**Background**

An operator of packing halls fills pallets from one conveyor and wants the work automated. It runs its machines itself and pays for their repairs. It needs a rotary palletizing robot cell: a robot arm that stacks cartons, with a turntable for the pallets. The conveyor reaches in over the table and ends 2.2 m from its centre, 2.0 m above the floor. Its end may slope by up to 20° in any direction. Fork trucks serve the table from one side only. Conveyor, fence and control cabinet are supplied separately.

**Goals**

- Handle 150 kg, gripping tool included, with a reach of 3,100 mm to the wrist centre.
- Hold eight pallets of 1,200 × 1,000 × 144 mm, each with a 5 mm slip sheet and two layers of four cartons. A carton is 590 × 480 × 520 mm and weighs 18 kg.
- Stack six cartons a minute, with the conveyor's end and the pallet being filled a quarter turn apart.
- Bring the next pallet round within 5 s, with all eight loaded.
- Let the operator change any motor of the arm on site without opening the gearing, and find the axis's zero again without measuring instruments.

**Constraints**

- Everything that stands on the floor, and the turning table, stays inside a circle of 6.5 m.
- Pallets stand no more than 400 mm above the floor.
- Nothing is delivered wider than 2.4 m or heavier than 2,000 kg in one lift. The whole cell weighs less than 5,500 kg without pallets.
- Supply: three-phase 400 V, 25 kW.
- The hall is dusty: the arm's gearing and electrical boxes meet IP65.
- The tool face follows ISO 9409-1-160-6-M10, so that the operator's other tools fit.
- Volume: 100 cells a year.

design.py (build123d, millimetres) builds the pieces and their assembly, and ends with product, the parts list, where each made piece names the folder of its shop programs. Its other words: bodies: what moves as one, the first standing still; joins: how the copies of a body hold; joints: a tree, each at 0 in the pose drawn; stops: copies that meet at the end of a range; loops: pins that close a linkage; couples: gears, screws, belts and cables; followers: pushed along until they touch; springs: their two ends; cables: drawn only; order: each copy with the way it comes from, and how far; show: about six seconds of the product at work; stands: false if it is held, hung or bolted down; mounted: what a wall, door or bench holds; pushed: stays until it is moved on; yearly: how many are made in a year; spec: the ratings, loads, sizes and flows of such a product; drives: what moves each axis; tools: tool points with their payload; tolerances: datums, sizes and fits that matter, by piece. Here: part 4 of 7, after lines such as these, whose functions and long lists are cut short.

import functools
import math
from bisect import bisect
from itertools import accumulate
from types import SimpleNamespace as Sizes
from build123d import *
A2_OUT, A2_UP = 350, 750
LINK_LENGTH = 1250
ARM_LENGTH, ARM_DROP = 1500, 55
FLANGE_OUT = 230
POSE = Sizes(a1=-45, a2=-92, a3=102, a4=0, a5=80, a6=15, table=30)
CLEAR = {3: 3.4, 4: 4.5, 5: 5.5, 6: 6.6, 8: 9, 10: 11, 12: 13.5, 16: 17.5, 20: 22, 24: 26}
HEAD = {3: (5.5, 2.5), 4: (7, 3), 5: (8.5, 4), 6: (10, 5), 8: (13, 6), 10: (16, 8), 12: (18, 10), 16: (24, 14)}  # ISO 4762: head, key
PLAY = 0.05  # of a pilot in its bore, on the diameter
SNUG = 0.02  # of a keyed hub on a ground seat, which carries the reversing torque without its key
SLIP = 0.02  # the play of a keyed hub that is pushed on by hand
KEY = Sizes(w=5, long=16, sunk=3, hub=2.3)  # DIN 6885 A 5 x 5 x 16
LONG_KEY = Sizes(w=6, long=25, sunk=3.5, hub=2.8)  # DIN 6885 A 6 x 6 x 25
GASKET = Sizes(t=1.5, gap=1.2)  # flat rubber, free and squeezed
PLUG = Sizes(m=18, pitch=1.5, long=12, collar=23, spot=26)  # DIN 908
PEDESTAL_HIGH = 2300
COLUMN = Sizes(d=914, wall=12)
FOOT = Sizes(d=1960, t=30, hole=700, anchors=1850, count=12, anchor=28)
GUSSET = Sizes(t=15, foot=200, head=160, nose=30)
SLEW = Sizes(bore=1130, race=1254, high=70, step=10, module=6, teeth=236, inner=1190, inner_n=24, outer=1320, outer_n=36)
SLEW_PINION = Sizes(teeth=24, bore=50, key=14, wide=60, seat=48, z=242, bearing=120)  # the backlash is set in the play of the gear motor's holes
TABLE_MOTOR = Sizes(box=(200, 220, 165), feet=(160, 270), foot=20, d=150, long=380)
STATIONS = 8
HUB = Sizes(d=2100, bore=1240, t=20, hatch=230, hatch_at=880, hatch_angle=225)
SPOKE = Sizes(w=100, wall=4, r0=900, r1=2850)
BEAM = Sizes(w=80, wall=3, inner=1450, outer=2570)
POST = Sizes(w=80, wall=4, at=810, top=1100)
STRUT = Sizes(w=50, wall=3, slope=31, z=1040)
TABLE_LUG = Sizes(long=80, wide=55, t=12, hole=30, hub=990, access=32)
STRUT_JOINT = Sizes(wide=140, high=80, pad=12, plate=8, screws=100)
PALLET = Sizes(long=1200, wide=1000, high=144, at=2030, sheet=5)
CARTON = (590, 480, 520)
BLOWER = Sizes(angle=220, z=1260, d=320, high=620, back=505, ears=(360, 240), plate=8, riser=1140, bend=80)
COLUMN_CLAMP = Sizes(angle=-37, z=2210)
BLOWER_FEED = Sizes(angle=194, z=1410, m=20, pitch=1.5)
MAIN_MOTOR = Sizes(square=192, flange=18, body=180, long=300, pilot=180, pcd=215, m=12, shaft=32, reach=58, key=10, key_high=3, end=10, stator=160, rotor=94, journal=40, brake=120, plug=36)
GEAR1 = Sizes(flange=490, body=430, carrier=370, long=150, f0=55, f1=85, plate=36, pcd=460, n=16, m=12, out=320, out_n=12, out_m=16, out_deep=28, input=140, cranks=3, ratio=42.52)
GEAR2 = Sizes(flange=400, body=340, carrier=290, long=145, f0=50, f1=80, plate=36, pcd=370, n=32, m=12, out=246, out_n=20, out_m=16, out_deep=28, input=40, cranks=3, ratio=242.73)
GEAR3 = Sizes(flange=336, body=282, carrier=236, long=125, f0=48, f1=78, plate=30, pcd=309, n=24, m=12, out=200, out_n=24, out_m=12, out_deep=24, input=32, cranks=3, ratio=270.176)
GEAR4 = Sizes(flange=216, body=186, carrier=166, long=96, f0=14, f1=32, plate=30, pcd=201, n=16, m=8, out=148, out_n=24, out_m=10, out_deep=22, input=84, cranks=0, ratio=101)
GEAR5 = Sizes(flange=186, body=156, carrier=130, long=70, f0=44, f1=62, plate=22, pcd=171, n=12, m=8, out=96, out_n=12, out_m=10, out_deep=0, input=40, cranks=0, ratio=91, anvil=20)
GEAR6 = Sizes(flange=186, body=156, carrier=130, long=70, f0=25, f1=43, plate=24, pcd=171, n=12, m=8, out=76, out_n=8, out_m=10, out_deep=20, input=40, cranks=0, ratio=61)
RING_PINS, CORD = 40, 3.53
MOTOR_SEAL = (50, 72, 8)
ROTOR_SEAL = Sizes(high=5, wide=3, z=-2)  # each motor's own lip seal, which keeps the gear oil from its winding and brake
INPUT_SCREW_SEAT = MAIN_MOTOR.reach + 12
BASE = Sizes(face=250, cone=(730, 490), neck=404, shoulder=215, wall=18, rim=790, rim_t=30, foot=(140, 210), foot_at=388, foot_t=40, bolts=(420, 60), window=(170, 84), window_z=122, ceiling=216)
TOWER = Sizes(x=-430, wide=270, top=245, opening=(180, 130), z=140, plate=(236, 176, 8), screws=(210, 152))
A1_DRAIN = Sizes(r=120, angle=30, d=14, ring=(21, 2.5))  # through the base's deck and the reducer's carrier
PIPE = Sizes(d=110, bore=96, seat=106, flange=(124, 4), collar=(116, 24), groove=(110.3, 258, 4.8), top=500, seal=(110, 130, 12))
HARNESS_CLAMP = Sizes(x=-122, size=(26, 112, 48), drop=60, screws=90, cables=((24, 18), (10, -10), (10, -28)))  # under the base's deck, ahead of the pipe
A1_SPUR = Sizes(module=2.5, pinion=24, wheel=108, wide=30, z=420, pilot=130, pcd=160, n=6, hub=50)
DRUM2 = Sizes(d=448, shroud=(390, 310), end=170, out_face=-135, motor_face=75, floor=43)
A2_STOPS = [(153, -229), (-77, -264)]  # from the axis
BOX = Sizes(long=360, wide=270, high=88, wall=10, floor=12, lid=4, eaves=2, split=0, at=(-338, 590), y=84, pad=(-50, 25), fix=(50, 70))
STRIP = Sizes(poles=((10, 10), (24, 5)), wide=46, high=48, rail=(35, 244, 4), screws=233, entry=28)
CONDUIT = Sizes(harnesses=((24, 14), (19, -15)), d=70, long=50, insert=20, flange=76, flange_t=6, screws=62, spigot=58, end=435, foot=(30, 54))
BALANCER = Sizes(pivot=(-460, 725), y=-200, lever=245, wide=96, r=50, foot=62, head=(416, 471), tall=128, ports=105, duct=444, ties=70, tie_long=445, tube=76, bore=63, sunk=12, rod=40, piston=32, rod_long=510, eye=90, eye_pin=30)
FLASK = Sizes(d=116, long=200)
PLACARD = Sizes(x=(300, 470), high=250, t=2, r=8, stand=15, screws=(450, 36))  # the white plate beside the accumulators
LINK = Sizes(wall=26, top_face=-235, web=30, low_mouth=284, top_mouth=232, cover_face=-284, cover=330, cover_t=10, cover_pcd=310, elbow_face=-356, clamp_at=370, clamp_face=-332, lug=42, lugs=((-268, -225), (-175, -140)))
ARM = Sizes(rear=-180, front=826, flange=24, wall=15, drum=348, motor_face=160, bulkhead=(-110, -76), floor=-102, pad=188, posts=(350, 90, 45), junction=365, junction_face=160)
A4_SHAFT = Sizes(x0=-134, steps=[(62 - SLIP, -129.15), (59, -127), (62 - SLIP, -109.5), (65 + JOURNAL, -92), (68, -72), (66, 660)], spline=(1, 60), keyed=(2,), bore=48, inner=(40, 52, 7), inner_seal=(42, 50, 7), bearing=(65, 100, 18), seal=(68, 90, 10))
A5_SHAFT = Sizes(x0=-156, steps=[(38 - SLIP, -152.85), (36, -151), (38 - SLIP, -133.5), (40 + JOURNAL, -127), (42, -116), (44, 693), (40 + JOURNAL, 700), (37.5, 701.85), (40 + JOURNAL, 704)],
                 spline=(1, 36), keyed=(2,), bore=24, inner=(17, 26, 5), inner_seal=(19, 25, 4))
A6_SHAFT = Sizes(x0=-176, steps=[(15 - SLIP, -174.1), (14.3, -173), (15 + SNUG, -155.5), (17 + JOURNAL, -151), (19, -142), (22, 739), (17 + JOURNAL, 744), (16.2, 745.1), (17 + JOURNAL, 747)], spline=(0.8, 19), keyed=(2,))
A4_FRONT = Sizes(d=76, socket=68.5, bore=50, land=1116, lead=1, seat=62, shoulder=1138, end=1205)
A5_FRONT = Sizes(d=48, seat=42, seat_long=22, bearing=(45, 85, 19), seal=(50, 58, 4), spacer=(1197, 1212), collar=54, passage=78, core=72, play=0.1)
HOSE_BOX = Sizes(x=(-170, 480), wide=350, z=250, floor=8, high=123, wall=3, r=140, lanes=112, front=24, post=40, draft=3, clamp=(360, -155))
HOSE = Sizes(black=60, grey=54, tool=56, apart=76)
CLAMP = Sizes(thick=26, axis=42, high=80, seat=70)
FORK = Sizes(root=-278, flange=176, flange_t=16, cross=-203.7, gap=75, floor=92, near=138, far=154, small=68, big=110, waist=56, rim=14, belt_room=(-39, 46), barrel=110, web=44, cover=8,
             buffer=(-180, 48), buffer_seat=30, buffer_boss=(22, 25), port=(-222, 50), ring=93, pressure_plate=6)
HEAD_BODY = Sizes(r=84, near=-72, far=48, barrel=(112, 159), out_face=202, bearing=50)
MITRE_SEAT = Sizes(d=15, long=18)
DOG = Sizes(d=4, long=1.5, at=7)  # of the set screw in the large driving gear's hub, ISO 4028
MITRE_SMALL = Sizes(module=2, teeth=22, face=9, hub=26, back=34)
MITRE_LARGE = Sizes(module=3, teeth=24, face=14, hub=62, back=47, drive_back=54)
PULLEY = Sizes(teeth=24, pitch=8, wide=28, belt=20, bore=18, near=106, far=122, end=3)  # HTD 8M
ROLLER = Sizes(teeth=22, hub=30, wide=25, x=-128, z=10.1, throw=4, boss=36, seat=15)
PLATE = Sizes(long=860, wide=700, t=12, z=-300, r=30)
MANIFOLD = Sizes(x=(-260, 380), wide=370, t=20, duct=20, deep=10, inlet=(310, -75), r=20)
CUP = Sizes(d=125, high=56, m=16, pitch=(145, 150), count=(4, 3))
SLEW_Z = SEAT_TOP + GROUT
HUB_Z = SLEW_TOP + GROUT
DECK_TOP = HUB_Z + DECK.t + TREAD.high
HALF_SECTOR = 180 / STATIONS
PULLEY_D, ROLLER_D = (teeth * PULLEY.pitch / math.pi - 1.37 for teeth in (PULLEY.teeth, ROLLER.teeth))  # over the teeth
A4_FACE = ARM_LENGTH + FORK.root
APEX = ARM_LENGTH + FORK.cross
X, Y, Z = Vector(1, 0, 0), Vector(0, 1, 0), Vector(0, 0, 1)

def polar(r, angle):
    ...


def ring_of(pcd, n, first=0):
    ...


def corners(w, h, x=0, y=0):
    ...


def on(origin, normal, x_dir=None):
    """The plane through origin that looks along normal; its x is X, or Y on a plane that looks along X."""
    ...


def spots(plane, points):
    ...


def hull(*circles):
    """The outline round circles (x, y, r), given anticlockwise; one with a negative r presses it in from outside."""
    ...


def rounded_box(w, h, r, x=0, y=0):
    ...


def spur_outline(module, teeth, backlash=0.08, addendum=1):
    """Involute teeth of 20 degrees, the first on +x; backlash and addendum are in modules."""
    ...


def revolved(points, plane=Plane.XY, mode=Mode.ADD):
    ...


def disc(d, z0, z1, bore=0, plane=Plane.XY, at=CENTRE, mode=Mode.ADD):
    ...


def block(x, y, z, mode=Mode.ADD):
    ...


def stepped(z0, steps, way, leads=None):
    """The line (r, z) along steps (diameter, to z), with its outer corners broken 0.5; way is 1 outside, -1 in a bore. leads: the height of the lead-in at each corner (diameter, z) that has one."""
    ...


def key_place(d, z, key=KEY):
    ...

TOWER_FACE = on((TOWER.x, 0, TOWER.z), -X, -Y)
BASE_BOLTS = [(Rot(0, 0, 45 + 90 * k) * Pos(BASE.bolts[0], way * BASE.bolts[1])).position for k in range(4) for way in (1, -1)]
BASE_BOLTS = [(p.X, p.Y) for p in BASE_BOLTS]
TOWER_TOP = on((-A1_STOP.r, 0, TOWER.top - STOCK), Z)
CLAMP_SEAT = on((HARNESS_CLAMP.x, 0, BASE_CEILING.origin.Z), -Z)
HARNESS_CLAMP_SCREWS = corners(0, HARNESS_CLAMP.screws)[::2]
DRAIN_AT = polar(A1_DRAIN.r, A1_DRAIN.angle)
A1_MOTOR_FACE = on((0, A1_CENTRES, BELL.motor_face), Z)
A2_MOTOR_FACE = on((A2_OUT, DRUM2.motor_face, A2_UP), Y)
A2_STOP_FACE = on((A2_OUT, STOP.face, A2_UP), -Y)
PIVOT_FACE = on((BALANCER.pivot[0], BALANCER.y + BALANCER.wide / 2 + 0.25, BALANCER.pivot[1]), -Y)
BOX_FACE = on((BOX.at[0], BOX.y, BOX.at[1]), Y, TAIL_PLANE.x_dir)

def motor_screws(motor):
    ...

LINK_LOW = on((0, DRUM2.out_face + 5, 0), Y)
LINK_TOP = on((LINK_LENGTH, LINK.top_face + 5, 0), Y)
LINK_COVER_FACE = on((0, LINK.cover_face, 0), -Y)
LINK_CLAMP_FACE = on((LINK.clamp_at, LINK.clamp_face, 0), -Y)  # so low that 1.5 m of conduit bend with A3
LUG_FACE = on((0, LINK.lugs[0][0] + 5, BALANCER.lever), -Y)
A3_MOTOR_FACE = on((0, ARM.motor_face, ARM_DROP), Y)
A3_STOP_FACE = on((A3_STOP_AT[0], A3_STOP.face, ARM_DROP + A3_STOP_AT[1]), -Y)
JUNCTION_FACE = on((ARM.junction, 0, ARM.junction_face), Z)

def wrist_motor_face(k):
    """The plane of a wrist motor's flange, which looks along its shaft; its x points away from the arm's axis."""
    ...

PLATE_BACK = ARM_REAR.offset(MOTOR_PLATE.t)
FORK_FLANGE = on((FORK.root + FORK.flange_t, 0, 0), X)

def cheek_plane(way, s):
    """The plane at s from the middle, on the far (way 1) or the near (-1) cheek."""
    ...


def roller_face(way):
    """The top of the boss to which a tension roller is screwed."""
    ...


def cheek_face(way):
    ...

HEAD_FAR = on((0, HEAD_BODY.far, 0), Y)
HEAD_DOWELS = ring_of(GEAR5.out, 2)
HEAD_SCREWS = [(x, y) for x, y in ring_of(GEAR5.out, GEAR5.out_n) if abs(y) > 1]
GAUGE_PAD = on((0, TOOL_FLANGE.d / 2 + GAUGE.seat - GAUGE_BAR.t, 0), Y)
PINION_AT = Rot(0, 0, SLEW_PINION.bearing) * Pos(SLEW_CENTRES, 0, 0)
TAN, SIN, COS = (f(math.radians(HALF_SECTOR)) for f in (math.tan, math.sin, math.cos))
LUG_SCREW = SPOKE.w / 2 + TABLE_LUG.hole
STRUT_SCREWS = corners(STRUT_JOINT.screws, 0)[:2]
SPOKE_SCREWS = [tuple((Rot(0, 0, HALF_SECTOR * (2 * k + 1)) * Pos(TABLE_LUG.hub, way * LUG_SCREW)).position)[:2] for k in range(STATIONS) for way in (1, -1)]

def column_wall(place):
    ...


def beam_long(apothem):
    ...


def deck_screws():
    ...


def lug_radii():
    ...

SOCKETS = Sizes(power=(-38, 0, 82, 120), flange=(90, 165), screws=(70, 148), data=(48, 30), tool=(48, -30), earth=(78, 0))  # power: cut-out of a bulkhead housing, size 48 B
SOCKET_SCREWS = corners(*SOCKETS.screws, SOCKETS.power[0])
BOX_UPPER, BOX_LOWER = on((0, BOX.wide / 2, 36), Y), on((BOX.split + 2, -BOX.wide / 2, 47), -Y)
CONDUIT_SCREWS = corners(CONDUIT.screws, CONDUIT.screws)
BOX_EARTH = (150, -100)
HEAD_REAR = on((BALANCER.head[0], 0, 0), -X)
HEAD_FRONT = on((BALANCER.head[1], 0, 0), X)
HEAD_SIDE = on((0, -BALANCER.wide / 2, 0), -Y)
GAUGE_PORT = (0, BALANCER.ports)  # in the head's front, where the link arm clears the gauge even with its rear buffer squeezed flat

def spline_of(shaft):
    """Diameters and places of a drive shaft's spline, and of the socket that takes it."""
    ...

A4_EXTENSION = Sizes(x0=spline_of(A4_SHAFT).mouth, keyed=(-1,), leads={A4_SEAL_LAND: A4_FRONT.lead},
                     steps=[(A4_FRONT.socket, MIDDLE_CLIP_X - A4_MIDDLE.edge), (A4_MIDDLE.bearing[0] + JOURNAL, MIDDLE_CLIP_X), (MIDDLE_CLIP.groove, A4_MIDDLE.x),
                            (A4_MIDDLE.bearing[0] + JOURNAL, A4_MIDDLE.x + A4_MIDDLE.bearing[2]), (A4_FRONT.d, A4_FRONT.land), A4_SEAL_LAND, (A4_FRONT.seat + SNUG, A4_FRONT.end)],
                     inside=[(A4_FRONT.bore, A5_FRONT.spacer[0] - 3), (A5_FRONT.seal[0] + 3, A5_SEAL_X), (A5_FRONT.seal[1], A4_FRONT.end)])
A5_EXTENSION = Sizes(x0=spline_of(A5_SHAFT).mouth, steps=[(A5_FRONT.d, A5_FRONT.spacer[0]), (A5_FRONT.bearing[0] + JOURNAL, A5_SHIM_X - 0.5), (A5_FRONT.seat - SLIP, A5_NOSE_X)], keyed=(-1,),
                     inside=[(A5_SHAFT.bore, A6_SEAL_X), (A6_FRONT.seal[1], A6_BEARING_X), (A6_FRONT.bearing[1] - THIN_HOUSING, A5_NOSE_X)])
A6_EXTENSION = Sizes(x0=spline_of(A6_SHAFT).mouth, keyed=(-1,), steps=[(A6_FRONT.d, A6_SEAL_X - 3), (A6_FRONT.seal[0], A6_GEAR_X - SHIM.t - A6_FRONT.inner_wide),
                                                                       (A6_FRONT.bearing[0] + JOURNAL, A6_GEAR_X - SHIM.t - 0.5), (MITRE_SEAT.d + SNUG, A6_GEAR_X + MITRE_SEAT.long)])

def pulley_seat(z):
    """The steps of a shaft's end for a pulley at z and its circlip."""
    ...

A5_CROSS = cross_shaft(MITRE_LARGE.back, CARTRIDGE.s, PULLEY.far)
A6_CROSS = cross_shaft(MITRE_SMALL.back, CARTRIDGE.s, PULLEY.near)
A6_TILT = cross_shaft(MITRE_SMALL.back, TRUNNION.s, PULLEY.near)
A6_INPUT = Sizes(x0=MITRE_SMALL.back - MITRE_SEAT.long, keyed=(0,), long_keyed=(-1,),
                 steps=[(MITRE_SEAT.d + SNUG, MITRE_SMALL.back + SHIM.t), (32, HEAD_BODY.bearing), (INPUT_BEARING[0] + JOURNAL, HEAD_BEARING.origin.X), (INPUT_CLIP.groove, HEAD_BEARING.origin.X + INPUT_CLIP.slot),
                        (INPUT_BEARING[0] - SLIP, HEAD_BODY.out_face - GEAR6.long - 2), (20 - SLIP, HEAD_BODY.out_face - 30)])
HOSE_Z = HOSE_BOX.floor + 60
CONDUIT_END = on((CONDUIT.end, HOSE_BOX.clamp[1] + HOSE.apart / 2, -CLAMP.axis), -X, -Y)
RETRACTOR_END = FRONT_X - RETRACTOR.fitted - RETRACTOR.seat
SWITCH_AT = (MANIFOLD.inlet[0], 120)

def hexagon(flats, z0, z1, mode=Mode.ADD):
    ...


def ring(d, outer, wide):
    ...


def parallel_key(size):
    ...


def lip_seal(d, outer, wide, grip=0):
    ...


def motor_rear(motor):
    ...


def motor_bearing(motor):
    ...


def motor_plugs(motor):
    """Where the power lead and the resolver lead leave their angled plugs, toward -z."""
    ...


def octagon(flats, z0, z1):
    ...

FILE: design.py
def motor_cap(motor):
    rear = motor_rear(motor)
    with BuildPart() as cap:
        octagon(motor.body - 2, rear - 0.2 * motor.long, rear)
        revolved([(0, rear - 1), (motor.body / 2 - 8, rear - 1), (motor.body / 2 - 12, 5 - motor.long), (motor.body / 2 - 17, -motor.long), (0, -motor.long)])
        disc(motor.brake + 4, rear - 0.15 * motor.long, rear, mode=Mode.SUBTRACT)
        disc(60, 4 - motor.long, rear, mode=Mode.SUBTRACT)
        for x, y, z in motor_plugs(motor):
            disc(motor.plug - 2, z, rear - 4, at=[(x, y)])
            block((x - motor.plug * 0.7, x), (y - motor.plug / 3, y + motor.plug / 3), (rear - 6 - motor.plug * 0.7, rear - 6))
    return cap.part


def motor_stator(motor):
    """Twelve wound teeth."""
    z0, z1 = motor_rear(motor) + motor_bearing(motor)[2] + 6, -motor_bearing(motor)[2] - 6
    head = 0.06 * motor.long
    with BuildPart() as stator:
        disc(motor.stator, z0 + head, z1 - head, motor.rotor + 2)
        with Locations((0, 0, (z0 + z1) / 2)), PolarLocations((motor.stator + motor.rotor) / 4, 12):
            Box((motor.stator - motor.rotor) / 3, motor.rotor / 4, z1 - z0)
    return stator.part


def motor_rotor(motor):
    rear, (d, _, wide) = motor_rear(motor), motor_bearing(motor)
    d, end = d - PLAY, 14 - motor.long
    with BuildPart() as rotor:
        for size, z0, z1 in ((20, end, rear), (d, rear, 2), (d + 6, rear + wide + 2.05, -wide - 2.05), (motor.rotor, rear + wide + 20, -wide - 20), (motor.shaft, 2, motor.reach)):
            disc(size, z0, z1)
        extrude(on((motor.shaft / 2 - 4, 0, motor.reach / 2 + 1), X, Z).location * hull((18, 0, motor.key / 2), (-18, 0, motor.key / 2)), 4 + motor.key_high)
        disc(motor.end, motor.reach - 22, motor.reach, mode=Mode.SUBTRACT)
    return rotor.part


def motor_brake(motor):
    rear, long = motor_rear(motor), 0.13 * motor.long
    with BuildPart() as brake:
        disc(motor.brake, rear - long, rear, 21)
        disc(motor.brake + 2, rear - 0.3 * long, rear - 0.2 * long, motor.brake - 16, mode=Mode.SUBTRACT)
    return brake.part


def motor_resolver(motor):
    front = motor_rear(motor) - 0.13 * motor.long
    with BuildPart() as resolver:
        disc(52, 12 - motor.long, front, 21)
        disc(4, 12 - motor.long, front, at=ring_of(32, 16), mode=Mode.SUBTRACT)
    return resolver.part


def motor_shaft_seal(motor):
    return lip_seal(motor.journal - PLAY, motor.journal + 2 * ROTOR_SEAL.high, ROTOR_SEAL.wide)


def motor_ball_bearing(motor):
    return ring(*motor_bearing(motor))


# ================================================================ bought: cycloidal reducers
def gear_inside(gear):
    """What follows from a reducer's sizes. rear: the carrier's end; ring: the bore that holds the pins; mid: the circle of posts and cranks."""
    main = gear.cranks > 0
    rear, pin, front = gear.long - 16 * main, 8 if main else 4, 10 if main else 5
    start, bore_d = front + (9 if main else 6), gear.carrier - 4
    tip, hole = (bore_d - pin) / 2 - 0.4, gear.input / 2 + 4
    return Sizes(rear=rear, pin=pin, front=front, start=start, ring=bore_d, tip=tip, hole=hole, mid=round((tip + hole) / 2) if main or gear is GEAR4 else gear.out / 2,
                 post=round(0.5 * (tip - hole)) if main else 16, bearing=(gear.carrier, gear.carrier + round(0.62 * (gear.body - gear.carrier)), gear.plate - start), disc=(rear - 2 * gear.plate) / 2 - 3)


def gear_posts(gear):
    return HEAD_SCREWS if gear is GEAR5 else ring_of(2 * gear_inside(gear).mid, gear.cranks or 8, 60 if gear.cranks else 0)


def gear_cranks(gear):
    return ring_of(2 * gear_inside(gear).mid, gear.cranks)


def gear_case(gear):
    s, r = gear_inside(gear), gear.body / 2
    seat, z0, z1 = s.bearing[1] / 2, gear.plate + 0.1, s.rear - gear.plate - 0.1
    gland = [(r, gear.f1 + 8), (r - 2.8, gear.f1 + 8), (r - 2.8, gear.f1 + 12.8), (r, gear.f1 + 12.8)] * (gear.cranks > 0 or gear is GEAR6)
    with BuildPart() as case:
        revolved([(seat, s.front), (r - 1, s.front), (r, s.front + 1), (r, gear.f0), (gear.flange / 2, gear.f0), (gear.flange / 2, gear.f1), (r, gear.f1), *gland, (r, gear.long - 1), (r - 1, gear.long),
                  (seat, gear.long), (seat, z1), (s.ring / 2, z1), (s.ring / 2, z0), (seat, z0)])
        disc(s.pin, z0, z1, at=ring_of(s.ring, RING_PINS))
        disc(CLEAR[gear.m], gear.f0, gear.f1, at=ring_of(gear.pcd, gear.n), mode=Mode.SUBTRACT)
    return case.part


def gear_carrier(gear, through=0, seal=None):
    s = gear_inside(gear)
    with BuildPart() as carrier:
        revolved([(through / 2, 0), (gear.carrier / 2 - 1, 0), (gear.carrier / 2, 1), (gear.carrier / 2, gear.plate), (through / 2, gear.plate)])
        disc(gear.carrier, s.rear - gear.plate, s.rear, gear.input + PLAY)
        disc(s.post, gear.plate, s.rear - gear.plate, at=gear_posts(gear))
        if gear.cranks:
            disc(s.post * 0.6, s.rear - gear.plate, s.rear, at=gear_cranks(gear), mode=Mode.SUBTRACT)
        if gear is GEAR1:
            disc(A1_DRAIN.d, 0, gear.plate, at=[DRAIN_AT], mode=Mode.SUBTRACT)
        if seal:
            disc(seal[1], s.rear - seal[2], s.rear, mode=Mode.SUBTRACT)
        if gear.out_deep:
            disc(gear.out_m, 0, gear.out_deep, at=ring_of(gear.out, gear.out_n), mode=Mode.SUBTRACT)
        else:
            disc(30 - PLAY, -3, 0)
            disc(gear.anvil, -3, gear.plate, mode=Mode.SUBTRACT)  # a pin backs the crank through it while the pulley goes on; the tilting body shuts it
            for x, _ in HEAD_DOWELS:
                extrude(hull((x + 1, 0, 5 + SLIP / 2), (x - 1, 0, 5 + SLIP / 2)), 12, mode=Mode.SUBTRACT)
            disc(CLEAR[gear.out_m], 0, s.rear, at=gear_posts(gear), mode=Mode.SUBTRACT)
            disc(HEAD[gear.out_m][0] + 2, s.rear - gear.out_m, s.rear, at=gear_posts(gear), mode=Mode.SUBTRACT)
    return carrier.part


def gear_disc(gear):
    """A lobe fewer than the ring has pins; it lies on the axis, without its throw"""
    s, lobes = gear_inside(gear), RING_PINS - 1
    with BuildPart() as lobed:
        with BuildSketch():
            with BuildLine():
                for k in range(2 * lobes):
                    ThreePointArc(*[polar(s.tip - s.pin / 4 + bulge, (k + step) * 180 / lobes) for step, bulge in ((0, 0), (0.5, s.pin / 4 * (-1) ** k), (1, 0))])
            make_face()
            Circle(s.hole, mode=Mode.SUBTRACT)
            with Locations(*gear_posts(gear)):
                Circle(s.post / 2 + (2 if gear.cranks else 0), mode=Mode.SUBTRACT)
            if gear.cranks:
                with Locations(*gear_cranks(gear)):
                    Circle(s.post / 2, mode=Mode.SUBTRACT)
            if gear is GEAR1:
                with Locations(DRAIN_AT):
                    Circle(A1_DRAIN.d, mode=Mode.SUBTRACT)
        extrude(amount=s.disc)
    return lobed.part


def gear_crank(gear):
    """A crankshaft with its planet wheel."""
    s = gear_inside(gear)
    with BuildPart() as crank:
        disc(s.post, gear.plate, s.rear - gear.plate)
        disc(s.post * 0.6, s.rear - gear.plate, s.rear + 1)
        disc(2 * s.mid - gear.input - 1, s.rear + 1, gear.long - 1)
    return crank.part


def gear_seal(gear):
    """With its lip as it is before it goes on the carrier."""
    s = gear_inside(gear)
    d, outer, _ = s.bearing
    return lip_seal(d, outer, s.start - s.front - 1, 0.07 * (outer - d))


def input_sleeve(gear, end, bore_d=0):
    """The input that runs in the carrier, captive under its rear plate."""
    rear = gear_inside(gear).rear - gear.plate - 0.1
    disc(gear.input, gear.plate + 0.1, end, bore_d)
    disc(gear.input + 6, rear - 4, rear, gear.input - 1)


def make_a1_input_sleeve():
    top = A1_SPUR.z - BASE.face
    with BuildPart() as sleeve:
        input_sleeve(GEAR1, top, PIPE.collar[0])
        disc(A1_SPUR.pcd + 20, GEAR1.long + 2, top, PIPE.collar[0])
        disc(A1_SPUR.pilot, top, top + 6, PIPE.collar[0])
        disc(8, top - 17, top, at=ring_of(A1_SPUR.pcd, A1_SPUR.n), mode=Mode.SUBTRACT)
    return sleeve.part


def input_gear(gear, out_face, motor_face):
    """On a main motor's keyed shaft, from the motor's flange; a screw down its bore draws it onto the shaft's end."""
    motor, end = MAIN_MOTOR, motor_face - out_face - gear_inside(gear).rear - 1
    with BuildPart() as part:
        disc(MOTOR_SEAL[0], 3, motor.reach + 3)
        disc(gear.input, motor.reach + 3, end)
        for d, z0, z1 in ((motor.shaft + 0.02, 3, motor.reach), (CLEAR[motor.end], motor.reach, end), (17, INPUT_SCREW_SEAT, end)):
            disc(d, z0, z1, mode=Mode.SUBTRACT)
        block((0, motor.shaft / 2 + motor.key_high + 0.3), (-motor.key / 2, motor.key / 2), (3, motor.reach), Mode.SUBTRACT)
    return part.part


def make_a2_input_gear():
    return input_gear(GEAR2, DRUM2.out_face, DRUM2.motor_face)


def make_a3_input_gear():
    return input_gear(GEAR3, LINK.top_face, ARM.motor_face)


def key_slot(d, z0, z1, key=KEY):
    block((0, d / 2 + key.hub), (-key.w / 2, key.w / 2), (z0, z1), Mode.SUBTRACT)


def hollow_crank(gear, d, end, key=KEY):
    with BuildPart() as crank:
        input_sleeve(gear, end, d)
        key_slot(d, 0, gear.long, key)
    return crank.part


def make_a4_crank():
    return hollow_crank(GEAR4, A4_FRONT.seat, A4_FACE - A4_FRONT.shoulder)


def make_a5_crank():
    seat = PULLEY.far - HEAD_BODY.far
    with BuildPart() as crank:
        input_sleeve(GEAR5, seat)
        revolved([(0, seat), (PULLEY.bore / 2 + SNUG / 2, seat), *stepped(seat, pulley_seat(seat), 1)[2:], (0, seat + PULLEY.wide + PULLEY.end)])
        add(parallel_key(LONG_KEY).moved(key_place(PULLEY.bore, seat + PULLEY.wide / 2, LONG_KEY)))
    return crank.part


def make_a6_crank():
    return hollow_crank(GEAR6, round(A6_INPUT.steps[-1][0]), GEAR6.long, LONG_KEY)


# ================================================================ bought: mitre gears, pulleys, belt
def mitre_gear(gear, back, bore_d, hub):
    """Its apex is the origin."""
    m, r = gear.module, gear.module * gear.teeth / 2
    cone, virtual, angle = r * math.sqrt(2), gear.teeth * math.sqrt(2), math.radians(20)
    toe, heel = 1 - gear.face / cone, lambda h: (r + h / math.sqrt(2), r - h / math.sqrt(2))
    involute = lambda a: math.tan(a) - a
    gap = lambda h: math.sqrt(2) * ((math.pi / 2 + 0.16) / virtual - involute(angle) + involute(math.acos(min(math.cos(angle) * cone / (cone + h), 1))))
    flank = [(heel(h)[0], heel(h)[0] * math.tan(gap(h)), heel(h)[1]) for h in (-1.25 * m, -0.6 * m, 0, 0.6 * m, 1.3 * m)]
    section = [Vector(x, y, z) for x, y, z in flank] + [Vector(x, -y, z) for x, y, z in flank[::-1]]
    cutter = Solid.make_loft([Wire.make_polygon([p * k for p in section]) for k in (0.9 * toe, 1.1)], True)
    root, tip = heel(-1.6 * m), heel(m)
    with BuildPart() as mitre:
        revolved([(0, toe * root[1]), (toe * root[0], toe * root[1]), (toe * tip[0], toe * tip[1]), tip, root, (hub / 2, root[1]), (hub / 2, back), (0, back)])
        add([cutter.rotate(Axis.Z, (k + 0.5) * 360 / gear.teeth) for k in range(gear.teeth)], mode=Mode.SUBTRACT)
        disc(bore_d, 0, back, mode=Mode.SUBTRACT)
        key_slot(bore_d, 0, back)
    return mitre.part


def make_small_mitre_gear():
    return mitre_gear(MITRE_SMALL, MITRE_SMALL.back, MITRE_SEAT.d, MITRE_SMALL.hub)


def make_driven_mitre_gear():
    return mitre_gear(MITRE_LARGE, MITRE_LARGE.back, MITRE_SEAT.d, 36)


MITRE_SET_SCREW = on((0, A5_EXTENSION.steps[-1][0] / 2, MITRE_LARGE.drive_back - DOG.at), Y)


def make_driving_mitre_gear():
    with BuildPart() as mitre:
        add(mitre_gear(MITRE_LARGE, MITRE_LARGE.drive_back, A5_FRONT.seat, MITRE_LARGE.hub))
        disc(6, -1, 11, plane=MITRE_SET_SCREW, mode=Mode.SUBTRACT)
    return mitre.part


def belt_teeth(d, teeth, z0, z1, x=0):
    disc(d, z0, z1, at=[(x, 0)])
    disc(5.2, z0, z1, at=[(x + u, v) for u, v in ring_of(d - 1.6, teeth)], mode=Mode.SUBTRACT)


def make_pulley():
    """Shrunk on hot. It has one flange, and a belt's two pulleys have theirs on opposite sides: the belt is hooked behind the outer flange, and slides onto the other pulley."""
    with BuildPart() as pulley:
        belt_teeth(PULLEY_D, PULLEY.teeth, 0, PULLEY.wide)
        disc(PULLEY_D + 7, 0, (PULLEY.wide - PULLEY.belt) / 2 - 1)
        disc(PULLEY.bore, 0, PULLEY.wide, mode=Mode.SUBTRACT)
        key_slot(PULLEY.bore, 0, PULLEY.wide, LONG_KEY)
    return pulley.part


def make_belt():
    """Its teeth, which lie in the pulleys' grooves, are left off"""
    r = PULLEY_D / 2
    with BuildPart() as belt:
        with BuildSketch():
            for back, mode in ((2.4, Mode.ADD), (0, Mode.SUBTRACT)):
                add(hull((0, 0, r + back), (ROLLER.x, ROLLER.z, ROLLER_D / 2 + back), (FORK.cross, 0, r + back)), mode=mode)
        extrude(amount=PULLEY.belt)
    return belt.part


def make_tension_roller():
    """Its screw is the axis. Eccentric, bearing and roller are one piece"""
    with BuildPart() as roller:
        disc(ROLLER.hub, 0, ROLLER.wide, at=[(ROLLER.throw, 0)])
        belt_teeth(ROLLER_D, ROLLER.teeth, 1.5, ROLLER.wide - 0.5, ROLLER.throw)
        disc(CLEAR[10], 0, ROLLER.seat, mode=Mode.SUBTRACT)
        disc(17, ROLLER.seat, ROLLER.wide, mode=Mode.SUBTRACT)
    return roller.part


# ================================================================ bought: counterbalance
def make_accumulator():
    r = FLASK.d / 2
    with BuildPart() as flask:
        disc(PLUG.m, -PLUG.long, 0)
        hexagon(30, 0, 18)
        disc(FLASK.d, 18, FLASK.long - 12)
        fillet(flask.edges().filter_by(GeomType.CIRCLE).group_by(SortBy.RADIUS)[-1], r - 20)
        disc(28, FLASK.long - 12, FLASK.long)
    return flask.part


def make_pressure_gauge():
    with BuildPart() as gauge:
        disc(PLUG.m, -PLUG.long, 0)
        hexagon(22, 0, 16)
        disc(50, -12, 14, plane=on((0, 0, 38), -Y))
        disc(44, 12, 14, plane=on((0, 0, 38), -Y), mode=Mode.SUBTRACT)
    return gauge.part


def make_rupture_disc():
    with BuildPart() as holder:
        disc(PLUG.m, -PLUG.long, 0)
        hexagon(24, 0, 14)
        disc(8, 4, 14, mode=Mode.SUBTRACT)
    return holder.part


def make_rod_eye():
    b, side, along = BALANCER, on((0, 0, 0), Y), on((0, 0, 0), -X)
    with BuildPart() as eye:
        disc(72, -15, 15, plane=side)
        disc(42, -26, 26, plane=side)
        revolved([(0, 28), (14, 28), (23, 44), (23, b.eye), (0, b.eye)], along)
        disc(30, b.eye - 40, b.eye, plane=along, mode=Mode.SUBTRACT)
        disc(b.eye_pin, -26, 26, plane=side, mode=Mode.SUBTRACT)
    return eye.part


# ================================================================ bought: turntable drive
def slew_race(gap):
    r, mid = SLEW.race / 2 + gap, SLEW.high / 2 + SLEW.step / 2
    return [(r, mid - 14), (r - 11, mid - 5), (r - 11, mid + 5), (r, mid + 14)]


def make_slewing_inner_ring():
    r = SLEW.race / 2
    with BuildPart() as inner:
        revolved([(SLEW.bore / 2, 0), (r, 0), *slew_race(0), (r, SLEW.high), (SLEW.bore / 2, SLEW.high)])
        disc(CLEAR[16], 0, SLEW.high, at=ring_of(SLEW.inner, SLEW.inner_n, 7.5), mode=Mode.SUBTRACT)
    return inner.part


def make_slewing_gear_ring():
    r, top = SLEW.race / 2 + PLAY, SLEW.step + SLEW.high
    with BuildPart() as outer:
        extrude(spur_outline(SLEW.module, SLEW.teeth).moved(Pos(0, 0, SLEW.step + 2)), SLEW_PINION.wide, dir=Z)
        disc(SLEW.outer + 50, SLEW.step, top)
        revolved([(0, 0), (r, 0), *slew_race(PLAY), (r, top), (0, top)], mode=Mode.SUBTRACT)
        disc(16, top - 32, top, at=ring_of(SLEW.outer, SLEW.outer_n), mode=Mode.SUBTRACT)
    return outer.part


def make_table_gear_motor():
    """A bevel gearbox with its output up, and the braked motor lying along y."""
    (w, long, high), m = TABLE_MOTOR.box, TABLE_MOTOR
    axis = on((0, long / 2, high - m.d / 2 - 4), Y)
    with BuildPart() as unit:
        extrude(rounded_box(w, m.feet[1] + 40, 12), m.foot)
        extrude(rounded_box(w - 10, long, 30), high)
        disc(m.d - 36, -1, 50, plane=axis)
        revolved([(0, 50), (m.d / 2, 50), (m.d / 2, m.long - 20), (m.d / 2 - 20, m.long), (0, m.long)], axis)
        disc(110, high, high + 30)
        disc(18.5, 0, m.foot, at=corners(*m.feet), mode=Mode.SUBTRACT)
        disc(60 + PLAY, 40, high + 30, mode=Mode.SUBTRACT)
        disc(100, 70, 120, mode=Mode.SUBTRACT)
    return unit.part


def make_table_motor_shaft():
    gear, z = SLEW_PINION, SLEW_PINION.z - FOOT.t
    with BuildPart() as shaft:
        disc(60, 41, z)
        disc(99, 70.1, 119.9)
        disc(gear.bore, z, z + gear.seat - 1)
        block((20, gear.bore / 2 + 3.5), (-gear.key / 2, gear.key / 2), (z + 3, z + gear.seat - 3))
        disc(16, z + gear.seat - 33, z + gear.seat, mode=Mode.SUBTRACT)
    return shaft.part


# ================================================================ bought: electrics, hose fittings, vacuum
def gland(m, cable, outer, long):
    with BuildPart() as part:
        disc(m, -9, 0)
        hexagon(m + 4, 0, 6)
        revolved([(0, 6), (outer / 2, 6), (outer / 2, long - 4), (outer / 2 - 3, long), (0, long)])
        disc(cable, -9, long, mode=Mode.SUBTRACT)
    return part.part


def make_conduit_fitting():
    with BuildPart() as fitting:
        add(gland(32, 26, HOSE.black + 10, 50))
        disc(HOSE.black + 1, 20, 50, mode=Mode.SUBTRACT)
    return fitting.part


def conduit_socket(z0):
    """The conduit comes from +z and ends on the insert."""
    disc(CONDUIT.d, 0, CONDUIT.long)
    disc(HOSE.black, CONDUIT.insert, CONDUIT.long, mode=Mode.SUBTRACT)
    for d, x in CONDUIT.harnesses:
        disc(d, z0, CONDUIT.insert, at=[(x, 0)], mode=Mode.SUBTRACT)


def make_conduit_flange():
    """Its face seal and its insert are one piece with it"""
    with BuildPart() as fitting:
        extrude(rounded_box(CONDUIT.flange, CONDUIT.flange, 7), CONDUIT.flange_t)
        disc(CONDUIT.spigot, -BOX.wall, 0)
        conduit_socket(-BOX.wall)
        disc(CLEAR[5], 0, CONDUIT.flange_t, at=CONDUIT_SCREWS, mode=Mode.SUBTRACT)
    return fitting.part


def conduit_foot():
    return on((0, CLAMP.axis, CONDUIT.foot[0] / 2), -Y)


def make_conduit_end_fitting():
    with BuildPart() as fitting:
        block((1 - CONDUIT.d / 2, CONDUIT.d / 2 - 1), (0, CLAMP.axis), (0, CONDUIT.foot[0]))
        conduit_socket(0)
        disc(6, 0, 14, plane=conduit_foot(), at=ring_of(CONDUIT.foot[1], 2), mode=Mode.SUBTRACT)
    return fitting.part


def make_harness_clamp():
    """Its two halves and their rubber lining are one piece, as drawn shut on the cables"""
    thick, wide, high = HARNESS_CLAMP.size
    with BuildPart() as clamp:
        extrude(rounded_box(thick, wide, 6), high)
        for d, y in HARNESS_CLAMP.cables:
            disc(d, -thick, thick, plane=on((0, -y, high / 2), X), mode=Mode.SUBTRACT)
        disc(CLEAR[8], 0, high, at=HARNESS_CLAMP_SCREWS, mode=Mode.SUBTRACT)
    return clamp.part


def make_motor_socket():
    """Heavy-duty bulkhead housing, size 48 B, with its locking bow: nine contacts each for the main and the wrist motors, twelve for the brakes, and earth."""
    w, h = SOCKETS.power[2:]
    with BuildPart() as socket:
        extrude(rounded_box(*SOCKETS.flange, 6), 5)
        extrude(rounded_box(w + 6, h + 10, 6), 40)
        extrude(rounded_box(w - 1, h - 1, 4), -18)
        block((-w / 2 - 10, w / 2 + 10), (-45, 45), (18, 28))
        for d, x, y, rows in ((6, -20, -25, 3), (4, -20, 25, 3), (2.5, 20, -25, 4)):
            disc(d, 26, 40, at=[(x + 10 * i, y + 14 * (k - 1)) for i in (-1, 0, 1) for k in range(rows)], mode=Mode.SUBTRACT)
        disc(6, 26, 40, at=[(20, 39)], mode=Mode.SUBTRACT)
        disc(CLEAR[6], 0, 5, at=corners(*SOCKETS.screws), mode=Mode.SUBTRACT)
    return socket.part


def make_round_socket():
    with BuildPart() as socket:
        disc(20, -14, 0)
        hexagon(27, 0, 6)
        disc(23, 6, 26)
        disc(18, 14, 26, mode=Mode.SUBTRACT)
    return socket.part


def strip_poles():
    """The middle and the pitch of each terminal, from +y down."""
    pitches = [pitch for count, pitch in STRIP.poles for _ in range(count)]
    return [(sum(pitches) / 2 - end + pitch / 2, pitch) for end, pitch in zip(accumulate(pitches), pitches)]


def make_terminal_strip():
    """Large terminals for the main motors' nine phases and the earth; small ones for the wrist motors' nine phases, twelve brake cores and three outgoing earths."""
    (w, long, t), half = STRIP.rail, STRIP.wide / 2
    end = sum(count * pitch for count, pitch in STRIP.poles) / 2
    with BuildPart() as strip:
        block((-w / 2, w / 2), (-long / 2, long / 2), (0, t))
        block((-half, half), (-end, end), (t, STRIP.high))
        for _, size in STRIP.poles:
            poles = [y for y, pitch in strip_poles() if pitch == size]
            disc(0.6 * size, STRIP.high - 8, STRIP.high, at=[(x, y) for x in (-10, 10) for y in poles], mode=Mode.SUBTRACT)
            for x in (-half, half - 10):
                disc(0.7 * size, x, x + 10, plane=on((0, 0, STRIP.entry), X), at=[(y, 0) for y in poles], mode=Mode.SUBTRACT)
        disc(CLEAR[3], 0, t, at=corners(0, STRIP.screws)[::2], mode=Mode.SUBTRACT)
    return strip.part


JUNCTION = (130, 150, 70)
JUNCTION_GLANDS = Sizes(at=(45, 10), long=20)  # for the power and the signal harness


def make_junction_box():
    with BuildPart() as box:
        extrude(rounded_box(*JUNCTION[:2], 12), JUNCTION[2])
        chamfer(box.faces().sort_by(Axis.Z)[-1].edges(), 4)
        for (d, _), y in zip(CONDUIT.harnesses, JUNCTION_GLANDS.at):
            disc(d + 10, 0, JUNCTION_GLANDS.long, d, on((JUNCTION[0] / 2, y, JUNCTION[2] / 2), X))
        disc(CLEAR[6], 0, JUNCTION[2], at=corners(84, 70), mode=Mode.SUBTRACT)
    return box.part


def make_twin_clamp():
    """The hoses run along x, the black one on +y. The ribs that lie in their corrugations are left off"""
    side = on((-CLAMP.thick / 2, 0, CLAMP.axis), X)
    with BuildPart() as clamp:
        extrude(side.location * hull((HOSE.apart / 2, 0, CLAMP.high - CLAMP.axis), (-HOSE.apart / 2, 0, CLAMP.high - CLAMP.axis)), CLAMP.thick)
        block((-CLAMP.thick / 2, CLAMP.thick / 2), (-25, 25), (0, 10))
        for d, way in ((HOSE.black, 1), (HOSE.grey, -1)):
            disc(d, 0, CLAMP.thick, plane=side, at=[(way * HOSE.apart / 2, 0)], mode=Mode.SUBTRACT)
        disc(CLEAR[10], 0, CLAMP.high, mode=Mode.SUBTRACT)
        disc(18, CLAMP.seat, CLAMP.high, mode=Mode.SUBTRACT)
    return clamp.part


def make_single_clamp():
    side = on((-CLAMP.thick / 2, 0, HOSE_Z - HOSE_BOX.floor), X)
    with BuildPart() as clamp:
        block((-CLAMP.thick / 2, CLAMP.thick / 2), (-20, 20), (0, 40))
        disc(HOSE.tool + 16, 0, CLAMP.thick, plane=side)
        disc(HOSE.tool + 2, 0, CLAMP.thick, plane=side, mode=Mode.SUBTRACT)
        disc(6, 0, 16, mode=Mode.SUBTRACT)
    return clamp.part


BLOWER_AXIS = BLOWER.back + BLOWER.plate + BLOWER.d / 2 - 4


def make_vacuum_unit():
    """Filter bowl, blower, and a riser pipe with a relief valve and a return bend; its wall plate lies toward -x."""
    r, high = BLOWER.d / 2, BLOWER.high
    with BuildPart() as unit:
        revolved([(0, 0), (r - 12, 0), (r, 12), (r, 190), (r + 4, 190), (r + 4, 205), (r - 25, 205), (r - 25, high - 130), (r - 40, high - 70), (r - 90, high - 30), (45, high - 25), (45, high), (0, high)])
        disc(HOSE.grey - 6, high, BLOWER.riser)
        for z in (high + 10, high + 250):
            hexagon(HOSE.grey + 16, z, z + 36)
        disc(HOSE.grey + 22, high + 110, high + 200)
        disc(50, 0, 100, plane=on((0, 0, high + 155), -Y))
        revolve(Face(Wire.make_circle(HOSE.grey / 2 - 3, Plane.XY.offset(BLOWER.riser))), Axis((0, BLOWER.bend, BLOWER.riser), -X), 180)
        disc(HOSE.grey + 6, BLOWER.riser - 50, BLOWER.riser, at=[(0, 2 * BLOWER.bend)])
        back = BLOWER.back - BLOWER_AXIS
        block((back, back + BLOWER.plate), (-BLOWER.ears[0] / 2 - 15, BLOWER.ears[0] / 2 + 15), (220, 500))
        block((back + 1, back + 45), (-50, 50), (240, 480))
        disc(CLEAR[8], -1, BLOWER.plate, plane=on((back, 0, 360), X), at=corners(*BLOWER.ears), mode=Mode.SUBTRACT)
        block((r - 40, r + 15), (-50, 50), (300, 420))
    return unit.part


VALVE = Sizes(high=60, port=110, plug=95)


def make_vacuum_valve():
    with BuildPart() as valve:
        extrude(rounded_box(120, 100, 12), VALVE.high)
        disc(HOSE.grey + 4, VALVE.high, VALVE.port)
        disc(25, 0, VALVE.port, mode=Mode.SUBTRACT)
        block((-40, 40), (50, 135), (4, VALVE.high))
        disc(32, VALVE.high - 20, VALVE.high, at=[(0, VALVE.plug)], mode=Mode.SUBTRACT)
        disc(CLEAR[8], 0, VALVE.high, at=corners(90, 70)[::2], mode=Mode.SUBTRACT)
    return valve.part


def make_vacuum_switch():
    with BuildPart() as switch:
        disc(12, -8, 0)
        hexagon(19, 0, 10)
        disc(34, 10, 70)
    return switch.part


def make_suction_cup():
    """Drawn pressed onto the carton."""
    r = CUP.d / 2
    with BuildPart() as cup:
        disc(CUP.m, 0, 11)
        hexagon(27, -10, 0)
        revolved([(0, -10), (24, -10), (r - 8, -24), (r - 24, -36), (r, 2 - CUP.high), (r, -CUP.high), (r - 5, -CUP.high), (r - 30, -36), (r - 16, -25), (22, -15), (0, -15)])
        disc(8, -16, 11, mode=Mode.SUBTRACT)
    return cup.part


# ================================================================ what the cell works on
def make_wooden_pallet():
    p = PALLET
    with BuildPart() as pallet:
        for y in (-1, 0, 1):
            block((-p.long / 2, p.long / 2), (y * (p.wide / 2 - 25) - 25, y * (p.wide / 2 - 25) + 25), (22, p.high - 22))
        for z, places in ((p.high - 22, range(-3, 4)), (0, (-3, 0, 3))):
            for k in places:
                x = k * (p.long - 120) / 6
                block((x - 60, x + 60), (-p.wide / 2, p.wide / 2), (z, z + 22))
    return pallet.part


def make_plastic_pallet():
    p = PALLET
    with BuildPart() as pallet:
        with Locations((0, 0, p.high - 25)):
            Box(p.long, p.wide, 50)
        with BuildSketch(Plane.XY.offset(p.high)):  # the ribbed deck
            for a in (1, -1):
                for b in (1, -1):
                    for near, far in ((30, 130), (190, 290), (350, 450)):
                        Polygon(*[(a * x, b * y) for x, y in ((near + 40, 25), (far + 40, 25), (560, (520 - far) * 0.8 + 25), (560, (520 - near) * 0.8 + 25))][::a * b], align=None)
                        Polygon(*[(a * x, b * y) for x, y in ((25, near * 0.8 + 44), (545 - near, 460), (545 - far, 460), (25, far * 0.8 + 44))][::a * b], align=None)
        extrude(amount=-30, mode=Mode.SUBTRACT)
        with Locations((0, 0, (p.high - 50) / 2)), GridLocations(p.long / 2 - 90, p.wide / 2 - 70, 3, 3):
            Box(160, 120, p.high - 50)
    return pallet.part


def make_slip_sheet():
    with BuildPart() as sheet:
        Box(PALLET.long + 20, PALLET.wide + 20, PALLET.sheet, align=(Align.CENTER, Align.CENTER, Align.MIN))
    return sheet.part


def make_carton():
    with BuildPart() as carton:
        Box(*CARTON, align=(Align.CENTER, Align.CENTER, Align.MIN))
        chamfer(carton.edges(), 4)
    return carton.part


AT_TABLE = Rot(0, 0, POSE.table)
AT_CAROUSEL = Pos(0, 0, PEDESTAL_HIGH)
AT_BASE = AT_CAROUSEL * Rot(0, 0, -POSE.a1)
AT_LINK = AT_CAROUSEL * Pos(A2_OUT, 0, A2_UP) * Rot(0, POSE.a2, 0)
AT_ARM = AT_LINK * Pos(LINK_LENGTH, 0, 0) * Rot(0, POSE.a3, 0) * Pos(0, 0, -ARM_DROP)
AT_FORK = AT_ARM * Pos(ARM_LENGTH, 0, 0) * Rot(POSE.a4, 0, 0)
AT_HEAD = AT_FORK * Rot(0, POSE.a5, 0)
AT_FLANGE = AT_HEAD * Pos(FLANGE_OUT, 0, 0) * Rot(0, 90, 0) * Rot(0, 0, POSE.a6)
AT_GRIPPER = AT_FLANGE * Rot(0, 180, 0)
AT_HOSE_BOX = AT_ARM * Pos(0, 0, HOSE_BOX.z)
AT_BOX = AT_CAROUSEL * BOX_FACE.location * Pos(*BOX.pad).inverse()
AT_HARNESS_CLAMP = AT_BASE * CLAMP_SEAT.offset(HARNESS_CLAMP.drop).location
AT_TOWER = AT_BASE * TOWER_FACE.location
AT_BLOWER = Rot(0, 0, BLOWER.angle) * Pos(BLOWER_AXIS, 0, BLOWER.z)
AT_BRACKET = Rot(0, 0, BLOWER.angle) * on((BLOWER.back, 0, BLOWER.z + 360), X).location
AT_COLUMN_CLAMP, AT_BLOWER_FEED = column_wall(COLUMN_CLAMP).location, column_wall(BLOWER_FEED).location
AT_TABLE_MOTOR = PINION_AT * Pos(0, 0, FOOT.t)
AT_TABLE_PINION = PINION_AT * Rot(0, 0, 180 / SLEW_PINION.teeth)
AT_STATIONS = [AT_TABLE * Rot(0, 0, 2 * HALF_SECTOR * k) for k in range(STATIONS)]
AT_SPOKES = [place * Rot(0, 0, HALF_SECTOR) for place in AT_STATIONS]
AT_PALLETS = [place * Pos(PALLET.at, 0, DECK_TOP) for place in AT_STATIONS]

PIVOT = (AT_CAROUSEL * Pos(BALANCER.pivot[0], BALANCER.y, BALANCER.pivot[1])).position
EYE = (AT_LINK * Pos(0, BALANCER.y, BALANCER.lever)).position
AT_BALANCER = Pos(PIVOT) * Rot(0, -math.degrees(math.atan2(EYE.Z - PIVOT.Z, EYE.X - PIVOT.X)), 0)
AT_ROD = AT_BALANCER * on(((EYE - PIVOT).length - BALANCER.rod_long, 0, 0), X).location

AT_MAIN_MOTORS = [AT_CAROUSEL * on(A1_MOTOR_FACE.origin, -Z, Y).location, AT_CAROUSEL * on(A2_MOTOR_FACE.origin, -Y, -X).location, AT_ARM * on(A3_MOTOR_FACE.origin, -Y, Z).location]
AT_MAIN_ROTORS = [AT_MAIN_MOTORS[0] * Rot(0, 0, 180 / A1_SPUR.pinion), *AT_MAIN_MOTORS[1:]]
AT_WRIST_MOTORS = [AT_ARM * wrist_motor_face(k).location for k in range(3)]

# Each reducer's case and carrier
AT_CASE1, AT_OUT1 = (frame * Pos(0, 0, BASE.face) for frame in (AT_CAROUSEL, AT_BASE))
AT_CASE2, AT_OUT2 = AT_CAROUSEL * on((A2_OUT, DRUM2.out_face, A2_UP), Y).location, AT_LINK * LINK_LOW.offset(-5).location
AT_CASE3, AT_OUT3 = AT_ARM * on((0, LINK.top_face, ARM_DROP), Y).location, AT_LINK * LINK_TOP.offset(-5).location
AT_CASE4, AT_OUT4 = AT_ARM * on((A4_FACE, 0, 0), -X).location, AT_FORK * on((FORK.root, 0, 0), -X).location
AT_CASE5, AT_OUT5 = AT_FORK * HEAD_FAR.location * Rot(0, 0, 15), AT_HEAD * HEAD_FAR.location
AT_CASE6, AT_OUT6 = AT_HEAD * on((HEAD_BODY.out_face, 0, 0), -X).location * Rot(0, 0, 15), AT_FLANGE * on((0, 0, HEAD_BODY.out_face - FLANGE_OUT), -Z).location * Rot(0, 0, 22.5)

# The wrist's shafts, turned so that their teeth mesh
AT_SHAFTS = AT_ARM * on((0, 0, 0), X).location
AT_DRIVING_MITRES = AT_ARM * on((APEX, 0, 0), -X).location
AT_CARTRIDGES = [AT_FORK * on((FORK.cross, 0, 0), Y * way).location for way in (1, -1)]
AT_A5_CROSS = AT_CARTRIDGES[0] * Rot(0, 0, 180 / MITRE_LARGE.teeth)

AT_A6_CROSS = AT_CARTRIDGES[1] * Rot(0, 0, 90)
AT_TRUNNION = AT_HEAD * on((0, 0, 0), -Y).location
AT_A6_TILT = AT_TRUNNION * Rot(0, 0, 90)
AT_A6_INPUT = AT_HEAD * on((0, 0, 0), X).location
AT_A6_CRANK = AT_CASE6 * Rot(0, 0, -15)
AT_SMALL_MITRES = [AT_DRIVING_MITRES, AT_A6_CROSS, AT_A6_TILT, AT_A6_INPUT]

AT_LINK_CLAMPS = [AT_LINK * LINK_COVER_FACE.offset(LINK.cover_t).location, AT_LINK * LINK_CLAMP_FACE.location]
AT_ARM_CLAMP = AT_HOSE_BOX * on((*HOSE_BOX.clamp, 0), -Z, -X).location
AT_RETRACTOR = AT_HOSE_BOX * on((RETRACTOR_END, HOSE_BOX.lanes, HOSE_Z), X).location
AT_TABLE_SHAFT = AT_TABLE_PINION * Pos(0, 0, SLEW_PINION.z)
AT_ROD_EYE = AT_BALANCER * Pos((EYE - PIVOT).length, 0, 0)
AT_PIVOT = AT_CAROUSEL * PIVOT_FACE.location
AT_EYE_PIN = AT_LINK * LUG_FACE.location
AT_HEAD_FRONT, AT_HEAD_REAR = AT_BALANCER * HEAD_FRONT.location, AT_BALANCER * HEAD_REAR.location
AT_HEAD_ENDS = [AT_BALANCER * on((BALANCER.duct, 0, way * BALANCER.tall), Z * way).location for way in (1, -1)]
AT_PRESSURE_GAUGE = AT_HEAD_FRONT * Pos(*GAUGE_PORT) * Rot(0, 0, -90)
AT_PLACARD = AT_BALANCER * HEAD_SIDE.offset(PLACARD.stand).location
AT_PLATE_BACK = AT_ARM * PLATE_BACK.location
AT_JUNCTION = AT_ARM * JUNCTION_FACE.location
AT_COVERS = [AT_FORK * cheek_plane(way, cheek_face(way) + GASKET.gap).location for way in (1, -1)]
AT_GLANDS = AT_BOX * BOX_UPPER.location
AT_CONDUIT_FLANGE, AT_CONDUIT_END = AT_BOX * BOX_LOWER.location, AT_HOSE_BOX * CONDUIT_END.location
AT_CLAMPS = [*AT_LINK_CLAMPS, AT_ARM_CLAMP]
AT_VALVE = AT_GRIPPER * Pos(*MANIFOLD.inlet, PLATE.z + MANIFOLD.t)
AT_VALVE_PLUG = AT_VALVE * Pos(0, VALVE.plug, VALVE.high)
AT_SWITCH = AT_GRIPPER * Pos(*SWITCH_AT, PLATE.z + MANIFOLD.t)
AT_CARTON = AT_GRIPPER * Pos(0, 0, PLATE.z - PLATE.t - CUP.high - CARTON[2])
AT_STOPS = [*(AT_CAROUSEL * place for place in spots(A2_STOP_FACE, A2_STOPS)), AT_ARM * A3_STOP_FACE.location]
AT_A1_STOP = AT_BASE * TOWER_TOP.location
AT_POST_PADS = [place * on((POST.at / COS + POST.w / 2, 0, STRUT.z), X).location for place in AT_SPOKES]
AT_PRESSURE_PLATES = [AT_FORK * FORK_FLANGE.location * Rot(0, 0, turn) for turn in (0, 180)]
AT_GAUGE_BAR = AT_HEAD * GAUGE_PAD.location
AT_ROLLERS = [AT_FORK * roller_face(way).location for way in (1, -1)]
GEARS = {1: (GEAR1, AT_CASE1, AT_OUT1), 2: (GEAR2, AT_CASE2, AT_OUT2), 3: (GEAR3, AT_CASE3, AT_OUT3), 4: (GEAR4, AT_CASE4, AT_OUT4), 5: (GEAR5, AT_CASE5, AT_OUT5), 6: (GEAR6, AT_CASE6, AT_OUT6)}
KEYS = {"Key": KEY, "Long key": LONG_KEY}
KEYED = [(AT_SHAFTS, A4_SHAFT), (AT_SHAFTS, A5_SHAFT), (AT_SHAFTS, A6_SHAFT), (AT_A5_CROSS, A5_CROSS), (AT_A6_CROSS, A6_CROSS), (AT_A6_TILT, A6_TILT), (AT_A6_INPUT, A6_INPUT),
         (AT_SHAFTS, A4_EXTENSION), (AT_SHAFTS, A5_EXTENSION), (AT_SHAFTS, A6_EXTENSION)]


def up(frame, *heights):
    return [frame * Pos(0, 0, z) for z in heights]


def around(frame, points, z=0, flip=False):
    return [frame * Pos(x, y, z) * Rot(180 * flip, 0, 0) for x, y in points]


def each(frames, place):
    return [frame * place for frame in frames]


def reducer_places(k):
    gear, case, out = GEARS[k]
    s = gear_inside(gear)
    seats, far = (s.start, s.rear - gear.plate), gear is GEAR5
    return {f"A{k} outer ring": up(case, *seats), f"A{k} inner ring": up(out, *seats), f"A{k} cycloid disc": up(out, gear.plate, gear.plate + s.disc + 1),
            f"A{k} crankshaft": around(out, gear_cranks(gear)), f"A{k} case screw": around(case, ring_of(gear.pcd, gear.n), gear.f1 if far else gear.f0, not far)}


def motor_places(size, motor, frames):
    bearings = (-2 - motor_bearing(motor)[2], motor_rear(motor) + 2)
    return {**{f"{size} motor {part}": frames for part in ("housing", "cap", "stator", "brake", "resolver")},
            f"{size} motor bearing": [place for frame in frames for place in up(frame, *bearings)],
            f"{size} motor seal": each(frames, Pos(0, 0, ROTOR_SEAL.z)),
            f"{size} motor screw": [place for frame in frames for place in around(frame, motor_screws(motor), -motor.flange, True)]}


def both_rings(name, places):
    return {f"{name} inner ring": places, f"{name} outer ring": places}


def nested(shaft):
    return up(AT_SHAFTS, shaft.x0, spline_of(shaft).end - shaft.inner[2])


def seal_seat(shaft):
    return AT_SHAFTS * Pos(0, 0, shaft.x0 + shaft.inner[2] + shaft.inner_seal[2] + 1) * Rot(180, 0, 0)


# Where each piece stands that has more than one copy
PLACES = {
    "Gusset": [Rot(0, 0, 45 * k) * on((COLUMN.d / 2, GUSSET.t / 2, FOOT.t), -Y).location for k in range(8)],
    "Gear motor bolt": around(AT_TABLE_MOTOR, corners(*TABLE_MOTOR.feet), TABLE_MOTOR.foot),
    "Slewing ring screw": around(Pos(), ring_of(SLEW.inner, SLEW.inner_n, 7.5), SLEW_Z + SLEW.high),
    "Hub bolt": around(AT_TABLE, ring_of(SLEW.outer, SLEW.outer_n), HUB_Z + HUB.t),
    "Spoke": each(AT_SPOKES, on((SPOKE.r0, 0, HUB_Z - SPOKE.w / 2), X).location),
    "Inner beam": each(AT_STATIONS, on((BEAM.inner, -beam_long(BEAM.inner) / 2, HUB_Z - BEAM.w / 2), Y).location),
    "Outer beam": each(AT_STATIONS, on((BEAM.outer, -beam_long(BEAM.outer) / 2, HUB_Z - BEAM.w / 2), Y).location),
    "Post": each(AT_SPOKES, Pos(POST.at / COS, 0, HUB_Z + HUB.t)),
    "Collar bar": each(AT_STATIONS, on((POST.at, -POST.at * TAN, POST.top + POST.w / 2), Y).location),
    "Post pad": AT_POST_PADS,
    "Strut plate": each(AT_POST_PADS, Pos(0, 0, STRUT_JOINT.pad)),
    "Strut washer": [place for frame in AT_POST_PADS for place in around(frame, STRUT_SCREWS, STRUT_JOINT.pad + STRUT_JOINT.plate)],
    "Strut": each(AT_SPOKES, Pos(POST.at / COS + POST.w / 2 + STRUT_JOINT.pad + STRUT_JOINT.plate, 0, STRUT.z) * Rot(0, 90 + STRUT.slope, 0) * Rot(0, 0, 180)),
    "Table lug": [frame * Pos(r, way * LUG_SCREW, HUB_Z - TABLE_LUG.t - BEAM.w * (r > TABLE_LUG.hub)) * Rot(0, 0, 90 - 90 * way) for frame in AT_SPOKES for r in lug_radii() for way in (1, -1)],
    "Spoke washer": around(AT_TABLE, SPOKE_SCREWS, HUB_Z + HUB.t),
    "Deck washer": [place for frame in AT_STATIONS for place in around(frame, deck_screws(), HUB_Z - BEAM.w + BEAM.wall)],
    "Deck": each(AT_STATIONS, Pos(0, 0, HUB_Z)),
    "Vacuum unit screw": around(AT_BRACKET, corners(*BLOWER.ears), BLOWER.plate),
    "Base washer": around(AT_BASE, BASE_BOLTS, BASE.foot_t),
    "Base bolt": around(AT_BASE, BASE_BOLTS, BASE.foot_t + 4),
    "Connector plate screw": around(AT_TOWER, corners(*TOWER.screws), TOWER.plate[2]),
    "Socket screw": around(AT_TOWER, SOCKET_SCREWS, TOWER.plate[2] + 5),
    "Earth screw": [AT_TOWER * Pos(*SOCKETS.earth, TOWER.plate[2]), AT_BOX * Pos(*BOX_EARTH, BOX.floor)],
    "Round socket": around(AT_TOWER, [SOCKETS.data, SOCKETS.tool], TOWER.plate[2]),
    **{name: places for k in GEARS for name, places in reducer_places(k).items()},
